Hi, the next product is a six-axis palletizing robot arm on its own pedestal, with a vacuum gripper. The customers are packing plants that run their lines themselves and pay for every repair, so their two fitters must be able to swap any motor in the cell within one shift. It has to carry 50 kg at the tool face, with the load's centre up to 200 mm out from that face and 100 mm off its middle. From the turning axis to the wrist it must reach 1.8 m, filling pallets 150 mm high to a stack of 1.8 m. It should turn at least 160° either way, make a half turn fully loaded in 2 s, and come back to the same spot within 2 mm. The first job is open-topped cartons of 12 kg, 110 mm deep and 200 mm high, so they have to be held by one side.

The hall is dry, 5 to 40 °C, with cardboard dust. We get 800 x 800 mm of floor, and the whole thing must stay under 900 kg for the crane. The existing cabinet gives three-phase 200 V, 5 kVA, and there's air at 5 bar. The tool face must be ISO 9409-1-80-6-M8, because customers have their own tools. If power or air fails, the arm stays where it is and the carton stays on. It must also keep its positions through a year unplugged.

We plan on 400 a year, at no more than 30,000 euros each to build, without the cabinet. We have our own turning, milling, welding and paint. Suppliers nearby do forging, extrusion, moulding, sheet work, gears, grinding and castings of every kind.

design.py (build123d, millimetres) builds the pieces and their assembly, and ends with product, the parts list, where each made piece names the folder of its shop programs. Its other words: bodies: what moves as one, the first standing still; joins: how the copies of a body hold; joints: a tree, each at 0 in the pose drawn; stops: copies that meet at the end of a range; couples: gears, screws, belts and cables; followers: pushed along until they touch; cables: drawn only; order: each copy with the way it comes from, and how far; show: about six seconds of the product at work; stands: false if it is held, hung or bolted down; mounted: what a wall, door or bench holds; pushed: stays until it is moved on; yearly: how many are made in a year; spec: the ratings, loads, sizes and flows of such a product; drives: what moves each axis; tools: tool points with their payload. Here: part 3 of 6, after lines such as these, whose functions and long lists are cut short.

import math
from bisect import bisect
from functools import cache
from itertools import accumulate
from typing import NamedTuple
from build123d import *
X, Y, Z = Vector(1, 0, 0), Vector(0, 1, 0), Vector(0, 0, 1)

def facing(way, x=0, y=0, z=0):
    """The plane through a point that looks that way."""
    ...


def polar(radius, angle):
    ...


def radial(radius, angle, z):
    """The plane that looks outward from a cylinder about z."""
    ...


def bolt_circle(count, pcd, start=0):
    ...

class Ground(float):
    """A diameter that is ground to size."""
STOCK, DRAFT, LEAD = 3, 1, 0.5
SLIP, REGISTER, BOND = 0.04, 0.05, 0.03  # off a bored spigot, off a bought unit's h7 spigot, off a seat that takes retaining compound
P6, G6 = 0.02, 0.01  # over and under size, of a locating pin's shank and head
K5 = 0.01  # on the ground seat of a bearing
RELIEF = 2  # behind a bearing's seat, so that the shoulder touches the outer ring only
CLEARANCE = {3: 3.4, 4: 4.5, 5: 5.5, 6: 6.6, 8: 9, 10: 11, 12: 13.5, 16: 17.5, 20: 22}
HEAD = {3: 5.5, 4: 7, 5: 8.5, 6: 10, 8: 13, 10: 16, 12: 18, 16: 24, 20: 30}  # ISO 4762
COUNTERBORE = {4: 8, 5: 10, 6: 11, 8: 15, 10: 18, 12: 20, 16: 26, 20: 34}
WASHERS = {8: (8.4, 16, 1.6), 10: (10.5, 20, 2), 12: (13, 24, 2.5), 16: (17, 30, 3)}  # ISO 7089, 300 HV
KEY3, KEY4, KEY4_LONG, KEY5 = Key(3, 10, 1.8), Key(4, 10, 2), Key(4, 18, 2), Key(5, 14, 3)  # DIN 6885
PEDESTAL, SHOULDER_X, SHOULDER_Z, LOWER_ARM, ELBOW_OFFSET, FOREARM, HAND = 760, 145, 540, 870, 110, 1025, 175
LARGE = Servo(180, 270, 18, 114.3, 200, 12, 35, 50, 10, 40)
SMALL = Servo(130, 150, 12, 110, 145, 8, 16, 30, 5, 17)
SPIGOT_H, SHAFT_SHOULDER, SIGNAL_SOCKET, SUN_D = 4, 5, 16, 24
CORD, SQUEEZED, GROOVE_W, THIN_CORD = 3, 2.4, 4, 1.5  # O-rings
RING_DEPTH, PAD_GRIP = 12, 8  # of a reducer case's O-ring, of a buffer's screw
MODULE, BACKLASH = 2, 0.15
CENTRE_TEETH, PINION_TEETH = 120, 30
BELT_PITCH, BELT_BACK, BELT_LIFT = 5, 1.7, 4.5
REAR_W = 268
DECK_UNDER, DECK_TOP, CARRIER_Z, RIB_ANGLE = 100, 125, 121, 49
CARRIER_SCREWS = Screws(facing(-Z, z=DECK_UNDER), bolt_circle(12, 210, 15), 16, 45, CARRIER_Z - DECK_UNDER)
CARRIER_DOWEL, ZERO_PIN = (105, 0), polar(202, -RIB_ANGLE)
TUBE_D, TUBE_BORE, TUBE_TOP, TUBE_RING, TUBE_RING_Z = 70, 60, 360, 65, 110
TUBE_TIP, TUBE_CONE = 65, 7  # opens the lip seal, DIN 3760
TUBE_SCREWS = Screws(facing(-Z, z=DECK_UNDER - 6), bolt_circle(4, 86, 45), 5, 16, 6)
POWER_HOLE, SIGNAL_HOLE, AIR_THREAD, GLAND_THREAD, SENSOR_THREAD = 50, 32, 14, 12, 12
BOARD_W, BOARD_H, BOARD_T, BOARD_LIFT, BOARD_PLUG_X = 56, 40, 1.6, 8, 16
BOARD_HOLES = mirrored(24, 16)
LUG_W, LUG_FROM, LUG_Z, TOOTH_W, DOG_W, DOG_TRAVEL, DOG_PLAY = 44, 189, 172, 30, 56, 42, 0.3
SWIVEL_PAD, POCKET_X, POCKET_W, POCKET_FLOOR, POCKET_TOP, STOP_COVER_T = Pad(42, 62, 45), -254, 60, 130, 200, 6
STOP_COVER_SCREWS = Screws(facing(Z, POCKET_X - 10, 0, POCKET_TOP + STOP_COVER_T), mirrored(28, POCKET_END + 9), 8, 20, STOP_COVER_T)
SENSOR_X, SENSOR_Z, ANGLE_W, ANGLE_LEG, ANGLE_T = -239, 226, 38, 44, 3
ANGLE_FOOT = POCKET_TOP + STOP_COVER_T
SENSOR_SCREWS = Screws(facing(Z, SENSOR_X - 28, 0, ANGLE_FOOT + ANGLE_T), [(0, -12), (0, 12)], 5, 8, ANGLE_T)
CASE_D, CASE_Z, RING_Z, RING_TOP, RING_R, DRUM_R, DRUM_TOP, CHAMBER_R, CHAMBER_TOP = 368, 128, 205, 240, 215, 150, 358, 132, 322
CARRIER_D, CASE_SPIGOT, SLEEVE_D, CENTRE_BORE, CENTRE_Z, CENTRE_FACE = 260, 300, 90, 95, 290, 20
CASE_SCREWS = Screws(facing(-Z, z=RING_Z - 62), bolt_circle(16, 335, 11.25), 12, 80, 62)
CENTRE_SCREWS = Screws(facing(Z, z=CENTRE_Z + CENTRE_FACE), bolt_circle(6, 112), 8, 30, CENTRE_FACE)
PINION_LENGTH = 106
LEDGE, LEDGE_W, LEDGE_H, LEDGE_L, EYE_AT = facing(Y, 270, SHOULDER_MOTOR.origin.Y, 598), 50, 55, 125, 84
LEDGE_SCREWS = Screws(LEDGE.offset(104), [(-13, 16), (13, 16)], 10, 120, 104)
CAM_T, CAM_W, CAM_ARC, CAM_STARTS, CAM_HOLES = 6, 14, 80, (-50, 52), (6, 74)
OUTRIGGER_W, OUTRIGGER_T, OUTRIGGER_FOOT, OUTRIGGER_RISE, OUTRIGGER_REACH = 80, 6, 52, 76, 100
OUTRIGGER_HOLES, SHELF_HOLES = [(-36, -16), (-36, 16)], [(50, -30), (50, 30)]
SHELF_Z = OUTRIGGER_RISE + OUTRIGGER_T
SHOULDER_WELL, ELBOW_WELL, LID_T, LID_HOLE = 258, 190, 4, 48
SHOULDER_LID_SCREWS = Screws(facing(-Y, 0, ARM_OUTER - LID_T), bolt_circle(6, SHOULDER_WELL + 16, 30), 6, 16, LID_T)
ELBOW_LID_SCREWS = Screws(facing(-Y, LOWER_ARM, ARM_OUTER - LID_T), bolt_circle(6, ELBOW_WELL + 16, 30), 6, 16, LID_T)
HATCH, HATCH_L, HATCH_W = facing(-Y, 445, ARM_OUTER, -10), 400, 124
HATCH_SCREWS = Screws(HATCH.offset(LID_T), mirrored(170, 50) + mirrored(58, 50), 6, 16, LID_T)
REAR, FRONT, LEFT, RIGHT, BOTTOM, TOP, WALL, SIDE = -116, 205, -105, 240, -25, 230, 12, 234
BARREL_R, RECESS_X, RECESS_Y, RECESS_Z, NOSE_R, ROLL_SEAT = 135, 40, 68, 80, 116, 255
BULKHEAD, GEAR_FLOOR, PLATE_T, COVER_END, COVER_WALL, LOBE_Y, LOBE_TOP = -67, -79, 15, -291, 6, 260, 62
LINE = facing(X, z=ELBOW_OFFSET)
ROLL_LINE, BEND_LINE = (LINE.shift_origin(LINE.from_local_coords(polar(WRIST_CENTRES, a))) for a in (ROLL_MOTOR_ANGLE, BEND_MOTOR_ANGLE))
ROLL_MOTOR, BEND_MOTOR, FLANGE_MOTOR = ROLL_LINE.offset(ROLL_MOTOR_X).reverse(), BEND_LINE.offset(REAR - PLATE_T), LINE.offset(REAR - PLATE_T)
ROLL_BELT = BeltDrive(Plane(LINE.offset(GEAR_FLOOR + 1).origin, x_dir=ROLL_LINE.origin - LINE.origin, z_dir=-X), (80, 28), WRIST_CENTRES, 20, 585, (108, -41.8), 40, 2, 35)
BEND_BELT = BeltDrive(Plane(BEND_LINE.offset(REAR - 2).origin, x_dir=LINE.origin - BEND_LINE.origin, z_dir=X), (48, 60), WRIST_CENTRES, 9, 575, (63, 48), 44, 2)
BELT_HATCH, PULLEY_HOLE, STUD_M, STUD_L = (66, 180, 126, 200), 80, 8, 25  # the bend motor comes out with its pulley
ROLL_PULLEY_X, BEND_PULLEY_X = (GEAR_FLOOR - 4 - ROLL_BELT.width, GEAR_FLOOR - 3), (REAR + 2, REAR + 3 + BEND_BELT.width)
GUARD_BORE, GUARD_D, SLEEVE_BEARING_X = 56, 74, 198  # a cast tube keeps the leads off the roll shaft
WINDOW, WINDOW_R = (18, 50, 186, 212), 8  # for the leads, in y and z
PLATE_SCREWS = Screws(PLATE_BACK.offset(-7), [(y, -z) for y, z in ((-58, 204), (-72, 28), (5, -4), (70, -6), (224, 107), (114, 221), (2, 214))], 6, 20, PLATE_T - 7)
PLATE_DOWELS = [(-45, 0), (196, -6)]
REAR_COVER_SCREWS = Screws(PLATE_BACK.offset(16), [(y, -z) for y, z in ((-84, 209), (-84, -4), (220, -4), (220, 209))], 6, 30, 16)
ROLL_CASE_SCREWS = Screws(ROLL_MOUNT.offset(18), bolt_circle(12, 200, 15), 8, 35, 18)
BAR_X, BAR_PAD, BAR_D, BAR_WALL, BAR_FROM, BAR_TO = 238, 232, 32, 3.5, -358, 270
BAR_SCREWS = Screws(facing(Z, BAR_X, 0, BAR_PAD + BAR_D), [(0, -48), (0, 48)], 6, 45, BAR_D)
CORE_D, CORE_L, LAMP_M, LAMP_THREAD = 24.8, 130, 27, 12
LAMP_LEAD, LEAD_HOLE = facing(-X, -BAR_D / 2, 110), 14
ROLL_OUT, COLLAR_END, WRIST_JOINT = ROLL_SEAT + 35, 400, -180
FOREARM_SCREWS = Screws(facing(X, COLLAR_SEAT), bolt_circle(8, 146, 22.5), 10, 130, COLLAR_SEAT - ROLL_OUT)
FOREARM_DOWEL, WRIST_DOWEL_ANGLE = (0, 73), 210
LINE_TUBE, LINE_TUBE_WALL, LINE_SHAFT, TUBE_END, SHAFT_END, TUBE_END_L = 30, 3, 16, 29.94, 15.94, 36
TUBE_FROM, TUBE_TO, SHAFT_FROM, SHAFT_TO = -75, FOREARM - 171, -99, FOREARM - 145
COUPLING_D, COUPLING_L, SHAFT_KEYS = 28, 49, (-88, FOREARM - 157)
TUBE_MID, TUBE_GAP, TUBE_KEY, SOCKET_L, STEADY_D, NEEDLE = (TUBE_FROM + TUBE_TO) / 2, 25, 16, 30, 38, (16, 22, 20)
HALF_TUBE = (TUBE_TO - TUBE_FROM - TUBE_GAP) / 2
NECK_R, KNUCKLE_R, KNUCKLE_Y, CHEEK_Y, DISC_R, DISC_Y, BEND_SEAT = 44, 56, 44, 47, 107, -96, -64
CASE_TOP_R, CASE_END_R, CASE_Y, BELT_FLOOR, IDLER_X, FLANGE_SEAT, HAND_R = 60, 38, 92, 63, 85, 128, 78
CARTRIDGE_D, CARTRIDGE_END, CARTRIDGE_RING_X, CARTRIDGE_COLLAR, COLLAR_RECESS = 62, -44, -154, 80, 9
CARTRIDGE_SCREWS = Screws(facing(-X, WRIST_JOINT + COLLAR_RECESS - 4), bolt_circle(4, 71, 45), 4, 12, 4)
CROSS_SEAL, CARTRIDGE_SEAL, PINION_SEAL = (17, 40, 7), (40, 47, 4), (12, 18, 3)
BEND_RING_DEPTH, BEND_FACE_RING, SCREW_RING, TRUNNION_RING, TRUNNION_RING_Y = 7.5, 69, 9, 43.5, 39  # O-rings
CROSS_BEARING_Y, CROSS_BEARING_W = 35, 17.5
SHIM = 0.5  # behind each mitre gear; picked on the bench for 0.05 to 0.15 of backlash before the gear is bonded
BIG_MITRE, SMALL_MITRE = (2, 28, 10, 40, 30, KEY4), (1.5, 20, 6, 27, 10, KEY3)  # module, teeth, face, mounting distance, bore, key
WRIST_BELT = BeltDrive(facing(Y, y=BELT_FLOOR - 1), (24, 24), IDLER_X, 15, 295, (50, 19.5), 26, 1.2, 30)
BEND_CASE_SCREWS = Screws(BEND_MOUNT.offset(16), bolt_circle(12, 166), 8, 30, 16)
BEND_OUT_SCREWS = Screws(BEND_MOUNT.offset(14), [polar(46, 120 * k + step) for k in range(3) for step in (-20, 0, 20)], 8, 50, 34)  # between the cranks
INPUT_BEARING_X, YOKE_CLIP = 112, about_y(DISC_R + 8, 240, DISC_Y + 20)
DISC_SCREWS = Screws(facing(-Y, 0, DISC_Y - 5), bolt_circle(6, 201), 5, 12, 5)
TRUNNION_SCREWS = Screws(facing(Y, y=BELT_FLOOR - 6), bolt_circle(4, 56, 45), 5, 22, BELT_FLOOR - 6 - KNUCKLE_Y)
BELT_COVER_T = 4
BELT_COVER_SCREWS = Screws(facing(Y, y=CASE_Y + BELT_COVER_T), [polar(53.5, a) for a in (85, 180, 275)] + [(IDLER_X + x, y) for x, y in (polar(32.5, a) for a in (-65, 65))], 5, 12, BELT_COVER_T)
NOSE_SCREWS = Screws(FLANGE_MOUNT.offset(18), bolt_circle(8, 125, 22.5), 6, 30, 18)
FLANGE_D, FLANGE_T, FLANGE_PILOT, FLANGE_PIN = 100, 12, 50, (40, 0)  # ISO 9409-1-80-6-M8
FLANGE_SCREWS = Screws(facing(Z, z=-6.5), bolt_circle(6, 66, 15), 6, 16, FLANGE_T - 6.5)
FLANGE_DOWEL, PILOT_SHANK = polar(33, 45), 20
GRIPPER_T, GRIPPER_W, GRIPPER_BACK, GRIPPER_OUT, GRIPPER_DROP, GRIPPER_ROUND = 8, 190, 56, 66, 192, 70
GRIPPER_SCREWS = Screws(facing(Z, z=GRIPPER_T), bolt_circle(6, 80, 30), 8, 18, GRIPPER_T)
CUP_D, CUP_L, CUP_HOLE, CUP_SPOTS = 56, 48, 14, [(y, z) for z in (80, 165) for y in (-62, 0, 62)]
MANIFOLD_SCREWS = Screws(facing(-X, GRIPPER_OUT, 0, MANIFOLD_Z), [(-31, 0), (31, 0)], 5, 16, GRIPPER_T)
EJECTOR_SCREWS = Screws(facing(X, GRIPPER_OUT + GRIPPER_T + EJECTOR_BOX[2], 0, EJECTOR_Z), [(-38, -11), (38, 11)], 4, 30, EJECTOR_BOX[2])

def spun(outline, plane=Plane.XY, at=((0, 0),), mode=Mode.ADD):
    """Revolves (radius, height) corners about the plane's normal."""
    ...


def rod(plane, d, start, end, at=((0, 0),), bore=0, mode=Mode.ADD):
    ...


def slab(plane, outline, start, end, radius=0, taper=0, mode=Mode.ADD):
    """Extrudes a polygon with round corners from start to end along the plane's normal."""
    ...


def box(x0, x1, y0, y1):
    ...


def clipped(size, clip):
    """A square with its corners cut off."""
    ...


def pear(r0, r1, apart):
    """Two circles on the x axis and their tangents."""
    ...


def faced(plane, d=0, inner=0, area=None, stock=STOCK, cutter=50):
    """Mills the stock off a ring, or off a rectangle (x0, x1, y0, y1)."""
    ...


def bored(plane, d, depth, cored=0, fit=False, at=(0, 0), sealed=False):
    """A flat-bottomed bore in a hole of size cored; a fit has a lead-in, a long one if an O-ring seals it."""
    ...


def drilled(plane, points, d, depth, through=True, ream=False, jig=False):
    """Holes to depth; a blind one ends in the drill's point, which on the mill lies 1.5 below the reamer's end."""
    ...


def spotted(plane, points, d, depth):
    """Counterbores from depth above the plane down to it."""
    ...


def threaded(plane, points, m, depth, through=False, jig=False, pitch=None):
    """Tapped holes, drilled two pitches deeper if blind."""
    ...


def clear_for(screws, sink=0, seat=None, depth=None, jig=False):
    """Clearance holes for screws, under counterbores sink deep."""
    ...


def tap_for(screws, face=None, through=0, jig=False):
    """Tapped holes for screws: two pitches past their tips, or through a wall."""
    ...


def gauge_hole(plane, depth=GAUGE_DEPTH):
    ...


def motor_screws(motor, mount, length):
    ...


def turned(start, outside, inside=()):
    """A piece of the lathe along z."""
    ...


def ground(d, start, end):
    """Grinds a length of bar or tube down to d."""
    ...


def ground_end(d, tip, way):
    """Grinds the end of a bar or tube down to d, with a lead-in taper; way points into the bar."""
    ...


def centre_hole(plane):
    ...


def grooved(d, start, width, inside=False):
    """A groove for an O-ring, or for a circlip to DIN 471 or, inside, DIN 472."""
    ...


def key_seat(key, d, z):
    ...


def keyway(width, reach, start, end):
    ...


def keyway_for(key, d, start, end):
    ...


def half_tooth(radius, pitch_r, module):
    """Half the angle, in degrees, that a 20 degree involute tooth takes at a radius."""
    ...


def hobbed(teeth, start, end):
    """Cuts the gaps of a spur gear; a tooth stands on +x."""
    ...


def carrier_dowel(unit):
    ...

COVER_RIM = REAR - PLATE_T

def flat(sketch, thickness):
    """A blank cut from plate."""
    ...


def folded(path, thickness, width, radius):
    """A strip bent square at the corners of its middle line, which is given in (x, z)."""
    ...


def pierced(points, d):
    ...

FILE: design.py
def make_battery_board():
    with BuildPart() as board:
        with BuildSketch():
            Rectangle(BOARD_W, BOARD_H)
            pierced(BOARD_HOLES, 3.2)
        extrude(amount=BOARD_T)
    return board.part


def make_sensor_angle():
    with BuildPart() as angle:
        folded([(-ANGLE_LEG, ANGLE_T / 2), (-ANGLE_T / 2, ANGLE_T / 2), (-ANGLE_T / 2, SENSOR_Z - ANGLE_FOOT + 13)], ANGLE_T, ANGLE_W, ANGLE_T)
        clear_for(SENSOR_SCREWS, seat=facing(Z, SENSOR_SCREWS.seat.origin.X - SENSOR_X, 0, ANGLE_T), jig=True)
        drilled(facing(X, z=SENSOR_Z - ANGLE_FOOT), [(0, 0)], SENSOR_THREAD + 0.5, ANGLE_T, jig=True)
    return angle.part


DOG_HALF, DOG_H, DOG_TIP = POCKET_W / 2 - DOG_PLAY, POCKET_TOP - POCKET_FLOOR - 1, -POCKET_X - LUG_FROM


def make_stop_dog():
    with BuildPart() as dog:
        slab(Plane.XY, box(-DOG_HALF, DOG_TIP, -DOG_W / 2, DOG_W / 2), 0, DOG_H)
        root, wide, under = facing(X, DOG_HALF), DOG_W / 2 + 12, LUG_Z - POCKET_FLOOR
        for area in ((-wide, wide, -12, under), (TOOTH_W / 2, wide, under - 20, DOG_H + 12), (-wide, -TOOTH_W / 2, under - 20, DOG_H + 12)):
            faced(root, area=area, stock=DOG_TIP - DOG_HALF, cutter=18)
    return dog.part


def make_stop_cover():
    with BuildPart() as cover:
        middle = STOP_COVER_SCREWS.seat.origin.X
        with BuildSketch(mode=Mode.PRIVATE) as blank:
            RectangleRounded(2 * (POCKET_X + POCKET_W / 2 - middle), REAR_W, 6)
            pierced(STOP_COVER_SCREWS.points, CLEARANCE[8])
        flat(blank.sketch, STOP_COVER_T)
        tap_for(SENSOR_SCREWS, facing(Z, SENSOR_SCREWS.seat.origin.X - middle, 0, STOP_COVER_T), through=STOP_COVER_T, jig=True)
    return cover.part


def make_outrigger():
    with BuildPart() as outrigger:
        half = OUTRIGGER_T / 2
        folded([(-OUTRIGGER_FOOT, half), (half, half), (half, SHELF_Z - half), (OUTRIGGER_REACH, SHELF_Z - half)], OUTRIGGER_T, OUTRIGGER_W, 8)
        drilled(facing(Z, z=OUTRIGGER_T), OUTRIGGER_HOLES, CLEARANCE[6], OUTRIGGER_T, jig=True)
        threaded(facing(Z, z=SHELF_Z), SHELF_HOLES, 6, OUTRIGGER_T, through=True, jig=True)
    return outrigger.part


def make_zone_cam():
    with BuildPart() as cam:
        with BuildSketch(Plane.XZ), Locations((RING_R + CAM_T / 2, 0)):
            Rectangle(CAM_T, CAM_W)
        revolve(axis=Axis.Z, revolution_arc=CAM_ARC)
        for angle in CAM_HOLES:
            drilled(radial(RING_R + CAM_T, angle, 0), [(0, 0)], CLEARANCE[4], CAM_T, jig=True)
    return cam.part


def make_shoulder_lid():
    with BuildPart() as lid:
        with BuildSketch(mode=Mode.PRIVATE) as blank:
            Circle(SHOULDER_WELL / 2 + 17)
            pierced(SHOULDER_LID_SCREWS.points, CLEARANCE[6])
            pierced([(0, 0)], LID_HOLE)
        flat(blank.sketch, LID_T)
    return lid.part


def make_elbow_lid():
    with BuildPart() as lid:
        with BuildSketch(mode=Mode.PRIVATE) as blank:
            Circle(ELBOW_WELL / 2 + 17)
            pierced(ELBOW_LID_SCREWS.points, CLEARANCE[6])
        flat(blank.sketch, LID_T)
    return lid.part


def make_arm_cover():
    with BuildPart() as cover:
        with BuildSketch(mode=Mode.PRIVATE) as blank:
            RectangleRounded(HATCH_L, HATCH_W, 28)
            pierced(HATCH_SCREWS.points, CLEARANCE[6])
        flat(blank.sketch, LID_T)
    return cover.part


def make_belt_cover():
    with BuildPart() as cover:
        with BuildSketch(mode=Mode.PRIVATE) as blank:
            add(pear(CASE_TOP_R, CASE_END_R, IDLER_X))
            pierced(BELT_COVER_SCREWS.points, CLEARANCE[5])
        flat(blank.sketch, BELT_COVER_T)
    return cover.part


BEND_MOTOR_SCREWS, FLANGE_MOTOR_SCREWS, ROLL_MOTOR_SCREWS = (motor_screws(SMALL, mount, 25) for mount in (BEND_MOTOR, FLANGE_MOTOR, ROLL_MOTOR))

def make_motor_plate():
    """Its z runs backward from the housing's rear face, its y downward."""
    with BuildPart() as plate:
        with BuildSketch(mode=Mode.PRIVATE) as blank:
            Polygon(*box(LEFT + 2, RIGHT - 2, -TOP + 1, -BOTTOM - 1), align=None)
            fillet(blank.vertices(), 20)
            for y0, y1, z0, z1 in (WINDOW, BELT_HATCH):
                with Locations(((y0 + y1) / 2, -(z0 + z1) / 2)):
                    RectangleRounded(y1 - y0, z1 - z0, WINDOW_R, mode=Mode.SUBTRACT)
            lines = {(line.origin.Y, -line.origin.Z): hole for line, hole in ((LINE, 46), (BEND_LINE, PULLEY_HOLE))}
            for line, hole in lines.items():
                pierced([line], hole)
        flat(blank.sketch, PLATE_T)
        back = facing(Z, z=PLATE_T)
        for (y, z), hole in lines.items():
            bored(back, SMALL.spigot, SPIGOT_H + 1, hole, fit=True, at=(y, z))
            threaded(facing(Z, y, z, PLATE_T), bolt_circle(4, SMALL.pcd, 45), SMALL.screw, PLATE_T, through=True, jig=True)
        clear_for(PLATE_SCREWS, sink=PLATE_T - PLATE_SCREWS.grip, seat=facing(Z, z=PLATE_SCREWS.grip), jig=True)
        tap_for(REAR_COVER_SCREWS, back, through=PLATE_T, jig=True)
        roller = facing(-X, REAR).to_local_coords(BEND_BELT.plane.from_local_coords(BEND_BELT.pivot))
        spotted(facing(-Z, *roller), [(0, 0)], 15, roller.Z)
        drilled(facing(-Z, *roller), [(0, 0)], STUD_M + 0.2, PLATE_T - roller.Z, jig=True)
        drilled(facing(-Z), PLATE_DOWELS, 6.1, 11, through=False, ream=True)
        bored(facing(-Z, 0, -ELBOW_OFFSET), 52 + BOND, 7, 46, fit=True)  # bearing 6808
    return plate.part


EYE_SEAT = facing(-Y, 0, -LEDGE_H / 2, EYE_AT)


def make_lifting_block():
    with BuildPart() as block:
        slab(Plane.XY, box(-LEDGE_W / 2, LEDGE_W / 2, -LEDGE_H / 2, LEDGE_H / 2), -1, LEDGE_L)
        faced(facing(-Z), area=(-45, 45, -45, 45), stock=1)
        clear_for(LEDGE_SCREWS, sink=LEDGE_L - LEDGE_SCREWS.grip, seat=facing(Z, z=LEDGE_SCREWS.grip), jig=True)
        threaded(EYE_SEAT, [(0, 0)], 20, 33, jig=True)
    return block.part


def make_lamp_bar():
    with BuildPart() as bar:
        rod(facing(Y), BAR_D, BAR_FROM, BAR_TO, bore=BAR_D - 2 * BAR_WALL)
        clear_for(BAR_SCREWS, seat=facing(Z, z=BAR_D / 2), jig=True)
        drilled(LAMP_LEAD, [(0, 0)], LEAD_HOLE, BAR_WALL + 3, jig=True)
        threaded(facing(Y, y=BAR_TO), [(0, 0)], LAMP_M, LAMP_THREAD + 3, jig=True, pitch=1)
    return bar.part


def make_bar_core():
    with BuildPart() as core:  # keeps the screws from crushing the tube
        rod(Plane.XY, BAR_D - 2 * BAR_WALL, -CORE_L / 2, CORE_L / 2)
        ground(CORE_D, -CORE_L / 2, CORE_L / 2)
        clear_for(BAR_SCREWS, seat=facing(-Y, 0, -CORE_D / 2), depth=CORE_D, jig=True)
    return core.part


def make_gripper_bracket():
    with BuildPart() as bracket:
        half, back = GRIPPER_T / 2, facing(X, GRIPPER_OUT + GRIPPER_T)
        folded([(-GRIPPER_BACK, half), (GRIPPER_OUT + half, half), (GRIPPER_OUT + half, GRIPPER_DROP)], GRIPPER_T, GRIPPER_W, 10)
        fillet(bracket.edges().filter_by(Axis.Z).group_by(Axis.X)[0], GRIPPER_ROUND)
        clear_for(GRIPPER_SCREWS, jig=True)
        drilled(GRIPPER_SCREWS.seat, [FLANGE_PIN], 8, GRIPPER_T, ream=True, jig=True)
        drilled(GRIPPER_SCREWS.seat, [(0, 0)], PILOT_SHANK, GRIPPER_T, ream=True, jig=True)
        tap_for(EJECTOR_SCREWS, through=GRIPPER_T, jig=True)
        drilled(back, CUP_SPOTS, CUP_HOLE + 0.5, GRIPPER_T, jig=True)
        clear_for(MANIFOLD_SCREWS, jig=True)
    return bracket.part


# ---------------------------------------------------------------- turned pieces and gears

def tip_d(teeth):
    return MODULE * (teeth + 2)


def make_cable_tube():
    with BuildPart() as tube:
        start = DECK_UNDER - TUBE_SCREWS.grip
        turned(start, [(98, DECK_UNDER), (TUBE_D - SLIP, TUBE_TOP - TUBE_CONE), ((TUBE_D - SLIP, TUBE_TIP), TUBE_TOP)], [(TUBE_BORE, TUBE_TOP)])
        grooved(TUBE_RING, TUBE_RING_Z - GROOVE_W / 2, GROOVE_W)
        clear_for(TUBE_SCREWS, jig=True)
    return tube.part


def make_centre_gear():
    with BuildPart() as gear:
        turned(0, [(tip_d(CENTRE_TEETH), CENTRE_FACE)], [(Ground(CENTRE_BORE), CENTRE_FACE)])
        top = facing(Z, z=CENTRE_FACE)
        clear_for(CENTRE_SCREWS, seat=top, jig=True)
        drilled(top, bolt_circle(12, 176), 25, CENTRE_FACE, jig=True)
        hobbed(CENTRE_TEETH, 0, CENTRE_FACE)
    return gear.part


def make_swivel_pinion():
    with BuildPart() as pinion:
        teeth = PINION_LENGTH - CENTRE_FACE - 2
        turned(0, [(52, teeth), (tip_d(PINION_TEETH), PINION_LENGTH)], [(Ground(LARGE.shaft), PINION_LENGTH - 16), (44, PINION_LENGTH)])
        keyway(LARGE.key, LARGE.shaft / 2 + 3.3, 0, PINION_LENGTH - 15)
        hobbed(PINION_TEETH, teeth, PINION_LENGTH)
    return pinion.part


SET_SCREWS = [facing(-X, -COUPLING_D / 2, 0, z) for z in (12, COUPLING_L - 12)]


def make_coupling():
    with BuildPart() as coupling:
        turned(0, [(COUPLING_D, COUPLING_L)], [(LINE_SHAFT, COUPLING_L - 3), ((LINE_SHAFT, LINE_SHAFT + 5), COUPLING_L)])
        for seat in SET_SCREWS:
            threaded(seat, [(0, 0)], 4, (COUPLING_D - LINE_SHAFT) / 2 + 0.5, through=True, jig=True)
        keyway_for(KEY5, LINE_SHAFT, 0, COUPLING_L)
    return coupling.part


PULLEY_SEAT, PULLEY_START, PULLEY_END = 14, BELT_FLOOR + BELT_LIFT - 3, 84
# Key seats of each shaft: key, the shaft's diameter there, place along it
SEATS = {"roll pinion shaft": [(KEY5, 16 - SLIP, -94), (KEY5, 16 - SLIP, -12)], "roll shaft": [(KEY4, 50 - BOND, -90), (KEY4_LONG, 48 - BOND, 188)], "bend hub": [(KEY4, 50 - BOND, -109.5)],
         "bend tube": [(KEY4_LONG, TUBE_END, x) for x in (TUBE_KEY, HALF_TUBE - TUBE_KEY)], "flange shaft": [(KEY5, SHAFT_END, x) for x in SHAFT_KEYS],
         "bend pinion shaft": [(KEY4, 30 - BOND, -34)], "flange pinion shaft": [(KEY5, 16 - SLIP, -133), (KEY3, 10 - BOND, -20)], "bend cross shaft": [(KEY4, 30 - BOND, 33), (KEY4, 12 - BOND, 90)],
         "cross shaft": [(KEY3, 10 - BOND, 20), (KEY5, PULLEY_SEAT - SLIP, 74)], "flange input shaft": [(KEY3, 10 - BOND, 20), (KEY5, 16 - BOND, 49)]}
PINION_CLIP_X = ROLL_PULLEY_X[0] - 6


def key_seats(shaft):
    for seat in SEATS[shaft]:
        key_seat(*seat)


def keys_of(shaft, key):
    """Where the shaft's keys of that size lie."""
    return [Pos(d / 2 - key.sunk, 0, z) for size, d, z in SEATS[shaft] if size == key]


def make_roll_pinion_shaft():
    with BuildPart() as shaft:
        turned(-112, [(16 - SLIP, ROLL_PULLEY_X[1] + 1), (Ground(17 + K5), GEAR_FLOOR + 10), (20, GEAR_FLOOR + 22), (22, -24), (16 - SLIP, -1)])
        grooved(15.2, PINION_CLIP_X - 1.3, 1.3)
        key_seats("roll pinion shaft")
    return shaft.part


def make_roll_shaft():
    with BuildPart() as shaft:
        turned(ROLL_PULLEY_X[0] + 4, [(50 - BOND, ROLL_PULLEY_X[1]), (56, GEAR_FLOOR), (Ground(50 + K5), GEAR_FLOOR + 13), (48 - BOND, SLEEVE_BEARING_X + 1)], [(42, -36), (35, SLEEVE_BEARING_X + 1)])
        key_seats("roll shaft")
    return shaft.part


def make_bend_hub():
    with BuildPart() as hub:
        turned(REAR - 7, [(Ground(40 + K5), REAR), (44, REAR + 1), (50 - BOND, BEND_PULLEY_X[1]), (56, BEND_PULLEY_X[1] + 3), (40, -42)], [(LINE_TUBE, -48), ((LINE_TUBE, LINE_TUBE + 7), -42)])
        keyway_for(KEY4, LINE_TUBE, REAR - 7, -42)
        key_seats("bend hub")
    return hub.part


def make_bend_tube():
    with BuildPart() as tube:
        rod(Plane.XY, LINE_TUBE, 0, HALF_TUBE, bore=LINE_TUBE - 2 * LINE_TUBE_WALL)
        for tip, way in ((0, 1), (HALF_TUBE, -1)):
            ground_end(TUBE_END, tip, way)
        key_seats("bend tube")
    return tube.part


def make_tube_sleeve():
    with BuildPart() as sleeve:
        floor, end = TUBE_GAP / 2, TUBE_GAP / 2 + SOCKET_L
        turned(-end, [(STEADY_D, end)], [(LINE_TUBE, -floor), (19, -NEEDLE[2] / 2), (Ground(NEEDLE[1] - 3 * K5), floor), (LINE_TUBE, end)])
        for start in (-end, floor):
            keyway_for(KEY4, LINE_TUBE, start, start + SOCKET_L)
    return sleeve.part


def make_flange_shaft():
    with BuildPart() as shaft:
        rod(Plane.XY, LINE_SHAFT, SHAFT_FROM, SHAFT_TO)
        for tip, way in ((SHAFT_FROM, 1), (SHAFT_TO, -1)):
            ground_end(SHAFT_END, tip, way)
        key_seats("flange shaft")
    return shaft.part


CARTRIDGE_START, CARTRIDGE_SEAL_X = WRIST_JOINT - 12, CARTRIDGE_END - 9 - CARTRIDGE_SEAL[2]


def make_cartridge():
    with BuildPart() as cartridge:
        seat, collar = CARTRIDGE_D - SLIP, CARTRIDGE_SCREWS.seat.origin.X
        turned(CARTRIDGE_START, [(seat, collar), (CARTRIDGE_COLLAR, collar + CARTRIDGE_SCREWS.grip), (seat, WRIST_JOINT + 34), (60, CARTRIDGE_END)],
               [(52 + BOND, CARTRIDGE_START + 7), (47, CARTRIDGE_START + 7 + RELIEF), (44, CARTRIDGE_SEAL_X), (CARTRIDGE_SEAL[1], CARTRIDGE_END - 7), (52 + BOND, CARTRIDGE_END)])
        grooved(case_ring(CARTRIDGE_D), CARTRIDGE_RING_X - GROOVE_W / 2, GROOVE_W)
        clear_for(CARTRIDGE_SCREWS, seat=facing(-Z, z=collar), jig=True)
    return cartridge.part


def behind(mitre):
    """How far from a mitre gear's apex its shim's shoulder stands."""
    return mitre[3] + SHIM


PINION_NOSE, PINION_REAR = -behind(SMALL_MITRE), -118
PINION_SEAL_X = PINION_NOSE - 6 - PINION_SEAL[2]


def make_bend_pinion_shaft():
    with BuildPart() as shaft:
        turned(-200, [((37.5, 40 - BOND), -197), (Ground(40 - BOND), CARTRIDGE_END - 8), ((40 - BOND, 40 + K5), CARTRIDGE_END - 7), (Ground(40 + K5), CARTRIDGE_END), (44, -behind(BIG_MITRE)), (30 - BOND, PINION_NOSE)],
               [(LINE_TUBE, PINION_REAR), (Ground(28 + BOND), PINION_REAR + 8), (26, PINION_REAR + 8 + RELIEF), (15, PINION_SEAL_X), (PINION_SEAL[1], PINION_NOSE - 5), (Ground(21 - K5), PINION_NOSE)])
        grooved(37.5, CARTRIDGE_START - 1.85, 1.85)
        keyway_for(KEY4, LINE_TUBE, -200, -170)
        key_seats("bend pinion shaft")
    return shaft.part


def make_flange_pinion_shaft():
    with BuildPart() as shaft:
        turned(-144, [(16 - SLIP, PINION_REAR), (Ground(12 + K5), PINION_REAR + 8), ((12 + K5, 12 - BOND), PINION_REAR + 9), (Ground(12 - BOND), PINION_NOSE - 1), ((12 - BOND, 11.2), PINION_NOSE), (10 - BOND, -13)])
        centre_hole(facing(Z, z=-13))
        key_seats("flange pinion shaft")
    return shaft.part


BEND_BEARING_Y, BEND_SUN_Y = (KNUCKLE_Y, 79), (84, 96)


def make_bend_cross_shaft():
    with BuildPart() as shaft:
        near, far = BEND_BEARING_Y
        turned(25, [(30 - BOND, behind(BIG_MITRE)), (34, near - 1), (24, near), (Ground(20 + K5), near + 9), (18, near + 16), (14.5, far), (Ground(12 - BOND), BEND_SUN_Y[1] + 3)])
        grooved(11.5, BEND_SUN_Y[1], 1.3)
        key_seats("bend cross shaft")
    return shaft.part


def make_cross_shaft():
    with BuildPart() as shaft:
        seat_end, land = CROSS_BEARING_Y + CROSS_BEARING_W, 17 - SLIP
        turned(13, [(10 - BOND, behind(SMALL_MITRE)), (21, CROSS_BEARING_Y), (Ground(17 + K5), seat_end), ((17 + K5, land), seat_end + 1), (Ground(land), PULLEY_START - 2), ((land, 15.6), PULLEY_START), (PULLEY_SEAT - SLIP, 88)])
        grooved(13.4, PULLEY_END, 1.3)
        key_seats("cross shaft")
    return shaft.part


NEAR_BEARING, FAR_BEARING = INPUT_BEARING_X - IDLER_X, FLANGE_SEAT + 17 - IDLER_X


def make_flange_input_shaft():
    with BuildPart() as shaft:
        turned(13, [(10 - BOND, behind(SMALL_MITRE)), (Ground(20 + K5), NEAR_BEARING + 9), (24, NEAR_BEARING + 12), (16 - BOND, FAR_BEARING), (Ground(12 + K5), FAR_BEARING + 8)])
        key_seats("flange input shaft")
    return shaft.part


def make_trunnion():
    with BuildPart() as trunnion:
        turned(30, [(46 - SLIP, KNUCKLE_Y), (75, BELT_FLOOR - 10), (Ground(70 + K5), BELT_FLOOR)], [(35, CROSS_BEARING_Y), (Ground(40 + BOND), BELT_FLOOR)])
        grooved(TRUNNION_RING, TRUNNION_RING_Y - 1, 2)
        grooved(42.5, CROSS_BEARING_Y + CROSS_BEARING_W, 1.85, inside=True)
        clear_for(TRUNNION_SCREWS, sink=6, seat=facing(Z, z=BELT_FLOOR - 6))
    return trunnion.part


def make_disc_cover():
    with BuildPart() as cover:
        turned(0, [(2 * DISC_R, DISC_SCREWS.grip), ((188, 150), 10)], [(140, 5), (0, 10)])
        clear_for(DISC_SCREWS, seat=facing(Z, z=DISC_SCREWS.grip), jig=True)
    return cover.part


def make_nose_cap():
    with BuildPart() as cap:
        end = HAND - FLANGE_T - FLANGE_SEAT - 0.5
        turned(0.5, [(2 * HAND_R, 14), ((2 * HAND_R, 122), end)], [(139, 12), (100, end - 9), (110, end)])
        clear_for(NOSE_SCREWS, sink=end - NOSE_SCREWS.grip, seat=facing(Z, z=NOSE_SCREWS.grip), depth=7)
    return cap.part


def make_tool_flange():
    with BuildPart() as flange:  # ISO 9409-1-80-6-M8
        turned(-FLANGE_T, [(FLANGE_D, 0)], [(40, -6), (FLANGE_PILOT, 0)])
        clear_for(FLANGE_SCREWS, sink=6.5)
        tap_for(GRIPPER_SCREWS, Plane.XY, through=FLANGE_T)
        drilled(Plane.XY, [FLANGE_PIN, FLANGE_DOWEL], 8, FLANGE_T, ream=True)
        gauge_hole(facing(-X, -FLANGE_D / 2, 0, -FLANGE_T / 2))
    return flange.part


def make_gripper_pilot():
    with BuildPart() as pilot:  # ISO 9409-1, 50 h7
        turned(-5, [(FLANGE_PILOT - 0.02, 0), (PILOT_SHANK + SLIP, GRIPPER_T - 0.5)])
    return pilot.part


# ---------------------------------------------------------------- bought parts

def hexagon(across):
    return [polar(across / math.sqrt(3), 60 * k) for k in range(6)]


def cut(plane, d, start, end, at=((0, 0),), bore=0):
    rod(plane, d, start, end, at, bore, Mode.SUBTRACT)


@cache
def make_screw(m, length):
    with BuildPart() as screw:  # ISO 4762
        r, head, tip = m / 2, HEAD[m] / 2, min(0.12 * m, 0.6)
        spun([(0, -length), (r - tip, -length), (r, tip - length), (r, 0), (head, 0), (head, 0.9 * m), (0.88 * head, m), (0, m)])
        slab(Plane.XY, hexagon({3: 2.5, 4: 3, 5: 4, 6: 5, 8: 6, 10: 8, 12: 10, 16: 14, 20: 17}[m]), 0.45 * m, m, mode=Mode.SUBTRACT)
    return screw.part


@cache
def make_button_screw(m, length):
    with BuildPart() as screw:  # ISO 7380
        r, head, high = m / 2, {4: 3.8, 5: 4.75, 6: 5.25}[m], 0.55 * m
        spun([(0, -length), (r - 0.5, -length), (r, 0.5 - length), (r, 0), (head, 0), (head, 0.15 * high), (0.9 * head, 0.4 * high), (0.5 * head, high), (0, high)])
        slab(Plane.XY, hexagon({4: 2.5, 5: 3, 6: 4}[m]), 0.4 * high, high, mode=Mode.SUBTRACT)
    return screw.part


def make_set_screw(m, length):
    with BuildPart() as screw:  # ISO 4026
        spun([(0, -length), (0.3 * m, -length), (m / 2, 0.2 * m - length), (m / 2, 0), (0, 0)])
        slab(Plane.XY, hexagon(m / 2), -0.6 * m, 0, mode=Mode.SUBTRACT)
    return screw.part


def screwed(frame, screws, make=make_screw):
    return [frame * place * make(screws.m, screws.length) for place in screws.places]


@cache
def make_ring(bore, outside, thick):
    """A washer, or a circlip's ring."""
    with BuildPart() as ring:
        rod(Plane.XY, outside, 0, thick, bore=bore)
    return ring.part


def washers(frame, screws):
    return [frame * place * make_ring(*WASHERS[screws.m]) for place in screws.places]


@cache
def make_circlip(bore, outside, thick):
    with BuildPart() as clip:
        rod(Plane.XY, outside, 0, thick, bore=bore)
        slab(Plane.XY, box(-outside, 0, -1.5, 1.5), 0, thick, mode=Mode.SUBTRACT)
    return clip.part


@cache
def make_dowel(d, length):
    with BuildPart() as dowel:  # ISO 2338
        spun([(0, 0), (0.4 * d, 0), (d / 2, d / 10), (d / 2, length - d / 10), (0.4 * d, length), (0, length)])
    return dowel.part


@cache
def make_diamond_pin(d, length, shank):
    with BuildPart() as pin:  # a round p6 shank to press in; the g6 head touches its hole with two lands, on y
        tight, head = (d + P6) / 2, (d - G6) / 2
        spun([(0, 0), (0.4 * d, 0), (tight, d / 10), (tight, shank), (head, shank), (head, length - d / 10), (0.4 * d, length), (0, length)])
        with BuildSketch(Plane.XY.offset(shank)):
            Circle(d)
            Polygon((0.4 * d, 0), (0, 0.8 * d), (-0.4 * d, 0), (0, -0.8 * d), align=None, mode=Mode.SUBTRACT)
        extrude(amount=length - shank, mode=Mode.SUBTRACT)
    return pin.part


def pinned(frame, at, face, d, length, shank, centre=(0, 0)):
    """A diamond pin in a face, relieved toward the spigot or round pin that centres the joint."""
    turn = math.degrees(math.atan2(at[1] - centre[1], at[0] - centre[0]))
    return frame * Pos(*at, face - shank) * Rot(0, 0, turn) * make_diamond_pin(d, length, shank)


@cache
def make_key(key):
    with BuildPart() as part:
        with BuildSketch(facing(X)):
            SlotOverall(key.length, key.width, rotation=90)
        extrude(amount=key.width)
    return part.part


def raceway(bore, outside, width, play):
    """Where the rings part: the outer one carries the row of balls, which runs in the inner one's groove."""
    race, deep = (bore + 0.32 * (outside - bore)) / 2 + play, 0.05 * (outside - bore)
    return [(race, 0), (race, 0.3 * width + play), (race - deep, 0.3 * width + play), (race - deep, 0.7 * width - play), (race, 0.7 * width - play), (race, width)]


@cache
def make_inner_ring(bore, outside, width):
    with BuildPart() as ring:
        r = bore / 2
        spun([*raceway(bore, outside, width, 0), (r + 0.4, width), (r, width - 0.4), (r, 0.4), (r + 0.4, 0)])
    return ring.part


@cache
def make_outer_ring(bore, outside, width):
    with BuildPart() as ring:
        r = outside / 2
        spun([*raceway(bore, outside, width, 0.03), (r - 0.4, width), (r, width - 0.4), (r, 0.4), (r - 0.4, 0)])
    return ring.part


@cache
def make_lip_seal(bore, outside, width):
    with BuildPart() as seal:  # DIN 3760, with its oversize; the lip's open side is at the top
        r, rim, k = bore / 2, outside / 2 + 0.1, min((outside - bore) / 12, width / 7, 1)
        spun([(r + k, 0), (rim - 0.4 * k, 0), (rim, 0.4 * k), (rim, width - 0.4 * k), (rim - 0.4 * k, width), (rim - 1.6 * k, width), (rim - 1.6 * k, 1.6 * k), (r + 2 * k, 1.6 * k),
              (r + 2 * k, width - k), (r + k, width - k), (r, width - 2.5 * k), (r, width - 3 * k), (r + k, 2 * k)])
    return seal.part


@cache
def make_o_ring(bore, cord=CORD):
    with BuildPart() as ring:
        Torus((bore + cord) / 2, cord / 2)
    return ring.part


def face_groove(plane, ring):
    cut(plane, ring + CORD + GROOVE_W, -SQUEEZED, 0, bore=ring + CORD - GROOVE_W)


def in_face(z, cord=CORD):
    """Where an O-ring lies in a face at z."""
    return Pos(0, 0, z - SQUEEZED * cord / CORD + cord / 2)


def motor_ring(motor):
    return round(motor.spigot) + 6


def motor_lengths(motor):
    """Where stator, brake and encoder end."""
    return [-round(share * motor.length) for share in (0.62, 0.82, 1)]


def encoder_d(motor):
    return 136 if motor is LARGE else 80


def sockets(motor):
    """The power and the encoder socket."""
    stator, brake, _ = motor_lengths(motor)
    return facing(Y, 0, motor.frame / 2 + 2, stator + motor.socket), facing(Y, 0, encoder_d(motor) / 2 + 4, brake - 13)


def socket_boss(plane, d, sunk):
    slab(plane, box(-d / 2 - 5, d / 2 + 5, -d / 2 - 5, d / 2 + 5), -sunk, 0, 3)
    rod(plane, d, 0, 9)


@cache
def make_stator(motor):
    with BuildPart() as stator:
        end, across = motor_lengths(motor)[0], motor.frame - 6
        slab(Plane.XY, clipped(motor.frame, 8), -motor.flange, 0)
        slab(Plane.XY, clipped(across, across * (1 - math.sqrt(0.5))), end, -motor.flange, 8)
        spun([(0, 0), (motor.spigot / 2 - REGISTER / 2, 0), (motor.spigot / 2 - REGISTER / 2, SPIGOT_H - LEAD), (motor.spigot / 2 - LEAD, SPIGOT_H), (0, SPIGOT_H)])
        socket_boss(sockets(motor)[0], motor.socket, 8)
        cut(Plane.XY, motor.shaft + 10.1, end, SPIGOT_H)
        cut(Plane.XY, 0.6 * motor.frame, end + 10, -motor.flange - 6)
        cut(Plane.XY, CLEARANCE[motor.screw], -motor.flange, 0, bolt_circle(4, motor.pcd, 45))
        face_groove(Plane.XY, motor_ring(motor))
    return stator.part


def shaft_screw(motor):
    return 5 if motor is SMALL else 8


@cache
def make_rotor(motor):
    with BuildPart() as rotor:
        end, brake, _ = motor_lengths(motor)
        r, core = motor.shaft / 2 - 0.01, 0.3 * motor.frame - 0.7
        spun([(0, brake - 10), (7, brake - 10), (7, end + 0.1), (r + 5, end + 0.1), (r + 5, end + 10.1), (core, end + 10.1), (core, -motor.flange - 6.1), (r + 5, -motor.flange - 6.1),
              (r + 5, SHAFT_SHOULDER), (r, SHAFT_SHOULDER), (r, motor.reach - LEAD), (r - LEAD, motor.reach), (0, motor.reach)])
        with BuildSketch(facing(X, r - 2, 0, (motor.reach + SHAFT_SHOULDER) / 2)):
            SlotOverall(motor.reach - SHAFT_SHOULDER - 6, motor.key - 0.02, rotation=90)
        extrude(amount=4 if motor is SMALL else 5)
        cut(Plane.XY, shaft_screw(motor), motor.reach - 3 * shaft_screw(motor), motor.reach)
    return rotor.part


@cache
def make_brake(motor):
    with BuildPart() as brake:
        start, end, _ = motor_lengths(motor)
        r = motor.frame / 2 - 5
        spun([(7.1, start), (r, start), (r, end + 5), (r - 5, end), (7.1, end)])
    return brake.part


@cache
def make_encoder(motor):
    with BuildPart() as encoder:
        _, start, end = motor_lengths(motor)
        r = encoder_d(motor) / 2
        spun([(7.1, start), (r, start), (r - 1, end + 6), (r - 6, end), (0, end), (0, start - 11), (7.1, start - 11)])
        socket_boss(sockets(motor)[1], SIGNAL_SOCKET, 12)
    return encoder.part


def plug_outlet(d):
    """Where the cable leaves an angled plug for a socket of size d."""
    return Vector(d / 2 + 10, 0, d / 2 + 11)


@cache
def make_plug(d):
    with BuildPart() as plug:
        outlet = plug_outlet(d)
        spun([(d / 2, 0), (d / 2 + 4, 0), (d / 2 + 4, 10), (d / 2 + 1, 11), (d / 2 + 1, outlet.Z + d / 2 - 3), (d / 2 - 2, outlet.Z + d / 2), (0, outlet.Z + d / 2), (0, 10), (d / 2, 10)])
        rod(facing(X, z=outlet.Z), d - 2, 0, outlet.X)
    return plug.part


def planets(count, radius, d, start, end, crank_from, angle=90):
    spots = bolt_circle(count, 2 * radius, angle)
    rod(Plane.XY, d, min(start, end), max(start, end), spots)
    tip = end + math.copysign(2, end - start)
    rod(Plane.XY, 26, min(crank_from, tip), max(crank_from, tip), spots)
    return spots


def case_ring(spigot):
    return spigot - 5


def case_groove(spigot, depth=RING_DEPTH):
    cut(Plane.XY, spigot, -depth - GROOVE_W / 2, -depth + GROOVE_W / 2, bore=case_ring(spigot))


@cache
def make_cycloidal_case(unit):
    with BuildPart() as case:
        r, inner = unit.spigot / 2 - REGISTER / 2, unit.carrier / 2 + 0.05
        spun([(inner, -unit.skirt), (r - 1, -unit.skirt), (r, 1 - unit.skirt), (r, 0), (unit.flange / 2, 0), (unit.flange / 2, unit.thick), (r - 2, unit.thick), (r - 2, unit.out - 8), (inner, unit.out - 8),
              (inner, 18.1), (inner + 6, 18.1), (inner + 6, -12.1), (inner, -12.1)])
        cut(Plane.XY, CLEARANCE[12], 0, unit.thick, unit.case_holes)
        case_groove(unit.spigot)
    return case.part


def carrier_ring(unit):
    return round(0.6 * unit.carrier)


@cache
def make_cycloidal_carrier(unit):
    with BuildPart() as carrier:
        r, back = unit.carrier / 2 - REGISTER / 2, -unit.back - 3
        spun([(16, back), (r, back), (r, -12), (r + 6, -12), (r + 6, 18), (r, 18), (r, unit.out - 1), (r - 1, unit.out), (carrier_ring(unit) / 2 - 6, unit.out), (carrier_ring(unit) / 2 - 6, unit.out - 10), (16, unit.out - 10)])
        planets(3, (SUN_D + unit.planet) / 2, unit.planet, back - 4, back - 18, back)
        cut(Plane.XY, unit.out_screw, unit.out - 30, unit.out, unit.out_holes)
        cut(Plane.XY, 10, unit.out - 13, unit.out, [carrier_dowel(unit)])
        face_groove(Plane.XY.offset(unit.out), carrier_ring(unit))
    return carrier.part


@cache
def make_input_gear(unit):
    with BuildPart() as gear:
        motor, start = unit.motor, SHAFT_SHOULDER - unit.motor_gap
        r, floor = motor.shaft / 2, motor.reach + 0.5 - unit.motor_gap
        spun([(r + LEAD, start), (r + 9, start), (r + 9, floor + 2.5), (SUN_D / 2 - 0.1, floor + 2.5), (SUN_D / 2 - 0.1, -unit.back), (4.5, -unit.back), (4.5, floor), (r, floor), (r, start + LEAD)])
        slab(Plane.XY, box(0, r + 3.3, -motor.key / 2, motor.key / 2), start, floor, mode=Mode.SUBTRACT)
    return gear.part


def make_swivel_case():
    with BuildPart() as case:
        r, inner = CASE_SPIGOT / 2 - REGISTER / 2, CARRIER_D / 2 + 0.05
        spun([(inner, CASE_Z), (CASE_D / 2 - 3, CASE_Z), (CASE_D / 2, CASE_Z + 3), (CASE_D / 2, RING_Z), (r, RING_Z), (r, RING_Z + 10), (r - 1, RING_Z + 11), (inner, RING_Z + 11),
              (inner, 185.1), (inner + 8, 185.1), (inner + 8, 149.9), (inner, 149.9)])
        cut(Plane.XY, CLEARANCE[12], CASE_Z, RING_Z, CASE_SCREWS.points)
        cut(Plane.XY, COUNTERBORE[12], CASE_Z, CASE_SCREWS.seat.origin.Z, CASE_SCREWS.points)
        cut(Plane.XY, CASE_SPIGOT, RING_Z + 3, RING_Z + 3 + GROOVE_W, bore=CASE_SPIGOT - 5)
    return case.part


def make_swivel_carrier():
    with BuildPart() as carrier:
        r = CARRIER_D / 2 - REGISTER / 2
        spun([(TUBE_D / 2 + 0.5, CARRIER_Z), (r - 1, CARRIER_Z), (r, CARRIER_Z + 1), (r, 150), (r + 8, 150), (r + 8, 185), (r, 185), (r, 212), (48.55, 212), (48.55, 191.9), (TUBE_D / 2 + 0.5, 191.9)])
        planets(3, 88, 78, 215, 229, 212)
        cut(Plane.XY, 16, CARRIER_Z, CARRIER_Z + 30, CARRIER_SCREWS.points)
        cut(Plane.XY, 10, CARRIER_Z, CARRIER_Z + 14, [CARRIER_DOWEL])
        cut(Plane.XY, 14, CARRIER_Z, 212, bolt_circle(3, 124, 30))  # the open ways between its cranks
        face_groove(facing(-Z, z=CARRIER_Z), 160)
    return carrier.part


def make_sun_sleeve():
    with BuildPart() as sleeve:
        r, pilot, seat, top = SLEEVE_D / 2, (CENTRE_BORE - SLIP) / 2, (SLEEVE_D + 2 * K5) / 2, CHAMBER_TOP + 13
        spun([(37, 192), (48.5, 192), (48.5, 234), (r, 238), (r, CENTRE_Z - 14), (65, CENTRE_Z - 14), (65, CENTRE_Z), (pilot, CENTRE_Z), (pilot, CHAMBER_TOP),
              (seat, CHAMBER_TOP), (seat, top - 1), (r - 1, top), (37, top)])
        cut(Plane.XY, 8, CENTRE_Z - 14, CENTRE_Z, CENTRE_SCREWS.points)
    return sleeve.part


def unit_case(flange, thick, spigot, back, inner, screws):
    """The case of a wrist reducer, with the outer race of its main bearing."""
    r, race = spigot / 2 - REGISTER / 2, inner / 2 + 0.05
    spun([(race, -back), (r - LEAD, -back), (r, LEAD - back), (r, 0), (flange / 2, 0), (flange / 2, thick), (race, thick), (race, 8.1), (race + 4, 8.1), (race + 4, -4.1), (race, -4.1)])
    cut(Plane.XY, CLEARANCE[screws.m], 0, thick, screws.points)


def unit_output(d, start, end, bore):
    """What turns in that case, with the inner race."""
    rod(Plane.XY, d - SLIP, start, end, bore=bore)
    rod(Plane.XY, d + 8 - SLIP, -4, 8, bore=d - 2)


def make_roll_case():
    with BuildPart() as case:
        unit_case(220, ROLL_CASE_SCREWS.grip, 180, 30, 160, ROLL_CASE_SCREWS)
        case_groove(180)
    return case.part


def make_roll_output():
    with BuildPart() as output:
        face = ROLL_OUT - ROLL_SEAT
        unit_output(160, -33, 19, 50.1)
        rod(Plane.XY, 170 - REGISTER, 18.5, face, bore=50.1)
        planets(3, 55, 46, -35, -44, -33)
        cut(Plane.XY, 10, face - 25, face, FOREARM_SCREWS.points)
        cut(Plane.XY, 8, face - 11, face, [FOREARM_DOWEL])
    return output.part


def make_roll_sleeve():
    with BuildPart() as sleeve:  # its rear runs in a bearing and a lip seal of the housing
        collar = SLEEVE_BEARING_X + 10 - ROLL_SEAT
        start, floor = collar - 31, collar - 8
        spun([(24 + LEAD, start), (29, start), (30, start + 2), (30, collar), (31.9, collar), (31.9, -34), (25, -34), (25, 30), (18, 30), (18, floor), (24, floor), (24, start + LEAD)])
        keyway_for(KEY4, 48, start, floor)
    return sleeve.part

def make_bend_case():
    with BuildPart() as case:
        unit_case(184, BEND_CASE_SCREWS.grip, 146, 15, 122, BEND_CASE_SCREWS)
        case_groove(146, BEND_RING_DEPTH)
    return case.part


def make_bend_output():
    with BuildPart() as output:
        face, back = KNUCKLE_Y + BEND_SEAT, BEND_SUN_Y[0] + BEND_SEAT
        unit_output(122, face, back, 19)
        rod(Plane.XY, 64 - SLIP, face - 3, face, bore=40)
        planets(3, (SUN_D + 40) / 2, 40, back + 2, back + 11, back, 60)
        for d, start, end in ((37 + BOND, face, face + 9), (33, face, 0), (21 - K5, back - 5, back), (22, back, back + 13)):
            cut(Plane.XY, d, start, end)
        cut(Plane.XY, CLEARANCE[8], face, face + BEND_OUT_SCREWS.grip, BEND_OUT_SCREWS.points)
        cut(Plane.XY, 14, face + BEND_OUT_SCREWS.grip, back, BEND_OUT_SCREWS.points)
        face_groove(facing(-Z, z=face), BEND_FACE_RING)
        cut(Plane.XY, SCREW_RING + 2.6 * THIN_CORD, face, face + SQUEEZED * THIN_CORD / CORD, BEND_OUT_SCREWS.points)
    return output.part


def make_bend_input_gear():
    with BuildPart() as gear:
        start, end = BEND_SUN_Y
        spun([(6.01, start), (7.3, start), (7.3, start + 1), (SUN_D / 2 - 0.1, start + 1), (SUN_D / 2 - 0.1, end), (6, end), (6, start + 1)])
        keyway_for(KEY4, 12, start, end)
    return gear.part


FLANGE_OUT, WAVE_CAM = HAND - FLANGE_T - FLANGE_SEAT, 80


def make_flange_case():
    with BuildPart() as case:
        unit_case(138, 12, 113, 6, 95, NOSE_SCREWS)
    return case.part


def make_flange_output():
    with BuildPart() as output:
        seat = FAR_BEARING + IDLER_X - FLANGE_SEAT
        unit_output(95, -5, FLANGE_OUT, 0)
        rod(Plane.XY, 40 - SLIP, FLANGE_OUT, FLANGE_OUT + 4)
        for d, end in ((WAVE_CAM + 0.4, seat - 3), (38, seat), (28 + BOND, seat + 8), (23, seat + 10)):
            cut(Plane.XY, d, -5, end)
        cut(Plane.XY, 6, FLANGE_OUT - 14, FLANGE_OUT, FLANGE_SCREWS.points)
        cut(Plane.XY, 8, FLANGE_OUT - 9, FLANGE_OUT, [FLANGE_DOWEL])
    return output.part


def make_flange_generator():
    with BuildPart() as generator:
        rod(Plane.XY, 36, -4, 15, bore=16)
        with BuildSketch(Plane.XY.offset(-1)):
            Ellipse(WAVE_CAM / 2, WAVE_CAM / 2 - 1)
            Circle(8, mode=Mode.SUBTRACT)
        extrude(amount=14)
        keyway_for(KEY5, 16, -4, 15)
    return generator.part


@cache
def make_mitre_gear(module, teeth, face, mounting, bore, key):
    """Its apex is the origin; a tooth stands on +x."""
    r, slope = module * teeth / 2, math.sqrt(0.5)
    small = 1 - face * slope / r
    with BuildPart() as gear:
        root = (r - 1.25 * module * slope, r + 1.25 * module * slope)
        heel = (r - 2.2 * module * slope, r + 2.2 * module * slope)
        toe = (root[0] * small, root[1] * small)
        hub = min(bore / 2 + 6, heel[0])
        spun([(bore / 2, toe[1]), toe, root, heel, (hub, heel[1]), (hub, mounting - 1), (bore / 2 + 2, mounting - 1), (bore / 2 + 2, mounting), (bore / 2 + 0.4, mounting), (bore / 2, mounting - 0.4)])
        flank = [(h, (r / slope + h) * math.radians(half_tooth(r / slope + h, r / slope, module)) - 0.03) for h in (-1.4 * module, -0.6 * module, 0, 0.5 * module, module)]
        corners = [Vector(r + h * slope, side * w, r - h * slope) for side in (1, -1) for h, w in flank[::side]]
        tooth = Solid.make_loft([Wire.make_polygon([corner * size for corner in corners]) for size in (0.998, small + 0.004)], ruled=True)
        add([tooth.rotate(Axis.Z, k * 360 / teeth) for k in range(teeth)])
        keyway_for(key, bore, 0, mounting)
    return gear.part


def shim_size(mitre):
    bore = mitre[4]
    return bore, bore + (6 if mitre is BIG_MITRE else 4), SHIM


def shimmed(frame, mitre):
    return frame * up(mitre[3]) * make_ring(*shim_size(mitre))


def pulley_r(teeth):
    return teeth * BELT_PITCH / math.pi / 2 - 0.57  # 5M profile


def pulley_rim(teeth, start, end, flange=0):
    r = pulley_r(teeth)
    rod(Plane.XY, 2 * r, start, end)
    cut(Plane.XY, 3.1, start, end, bolt_circle(teeth, 2 * r - 1.2))
    for z in (start - flange, end) if flange else ():
        rod(Plane.XY, 2 * round(r + 3), z, z + flange)


def keyed_bore(key, d, start, end):
    cut(Plane.XY, d, start, end)
    keyway_for(key, d, start, end)


@cache
def make_pulley():
    with BuildPart() as pulley:
        rim = PULLEY_START + 1.5
        pulley_rim(WRIST_BELT.teeth[0], rim, rim + WRIST_BELT.width + 1, 1.5)
        rod(Plane.XY, 23, PULLEY_START, PULLEY_END)
        keyed_bore(KEY5, PULLEY_SEAT, PULLEY_START, PULLEY_END)
    return pulley.part


def make_roll_pulley():
    with BuildPart() as pulley:
        start, end = ROLL_PULLEY_X
        pulley_rim(ROLL_BELT.teeth[0], start, end)
        cut(Plane.XY, 60, start, start + 4)
        keyed_bore(KEY4, 50, start, end)
    return pulley.part


def make_roll_motor_pulley():
    with BuildPart() as pulley:
        pulley_rim(ROLL_BELT.teeth[1], *ROLL_PULLEY_X, 1)
        rod(Plane.XY, 28, PINION_CLIP_X, ROLL_PULLEY_X[0])
        keyed_bore(KEY5, SMALL.shaft, PINION_CLIP_X, ROLL_PULLEY_X[1] + 1)
    return pulley.part


def make_bend_pulley():
    with BuildPart() as pulley:
        pulley_rim(BEND_BELT.teeth[1], *BEND_PULLEY_X)
        keyed_bore(KEY4, 50, *BEND_PULLEY_X)
    return pulley.part


BEND_MOTOR_HUB = (COVER_RIM + SHAFT_SHOULDER, COVER_RIM + SMALL.reach + 1)


def make_bend_motor_pulley():
    with BuildPart() as pulley:
        pulley_rim(BEND_BELT.teeth[0], *BEND_PULLEY_X)
        rod(Plane.XY, 28, *BEND_MOTOR_HUB)
        keyed_bore(KEY5, SMALL.shaft, *BEND_MOTOR_HUB)
    return pulley.part


def belt_side(drive, out):
    """What lies inside the belt, grown by out: round both pulleys, and pressed in by the roller."""
    radii, back, roller, hubs = [pulley_r(teeth) + out for teeth in drive.teeth], drive.roller_d / 2 + BELT_BACK - out, Vector(drive.roller), (Vector(0, 0), Vector(drive.apart, 0))
    hand = math.copysign(1, roller.Y)
    free = (-hand * Y).rotate(Axis.Z, hand * math.degrees(math.asin((radii[0] - radii[1]) / drive.apart)))
    ways = [(roller - hub).normalized().rotate(Axis.Z, side * math.degrees(math.acos((r + back) / (roller - hub).length))) for hub, r, side in zip(hubs, radii, (hand, -hand))]
    with BuildSketch(mode=Mode.PRIVATE) as side:
        with BuildLine():
            Line(*(hub + free * r for hub, r in zip(hubs, radii)))
            for hub, r, way, outward in zip(hubs, radii, ways, (-X, X)):
                ThreePointArc(hub + free * r, hub + outward * r, hub + way * r)
                Line(hub + way * r, roller - way * back)
            ThreePointArc(roller - ways[0] * back, roller - (ways[0] + ways[1]).normalized() * back, roller - ways[1] * back)
        make_face()
    return side.sketch


def make_belt(drive):
    with BuildPart() as belt:
        with BuildSketch(Plane.XY.offset(BELT_LIFT)):
            add(belt_side(drive, BELT_BACK))
            add(belt_side(drive, 0), mode=Mode.SUBTRACT)
        extrude(amount=drive.width)
    return belt.part


def make_roller_hub(drive):
    with BuildPart() as hub:
        start, end, top = BELT_LIFT - 0.6, BELT_LIFT + drive.width + 0.6, drive.screws.grip
        rod(Plane.XY, 14, 0, start, [(drive.throw, 0)])
        rod(Plane.XY, 13, start, end)
        slab(Plane.XY, hexagon(15), end, top)
        cut(Plane.XY, CLEARANCE[5], 0, top, [(drive.throw, 0)])
    return hub.part
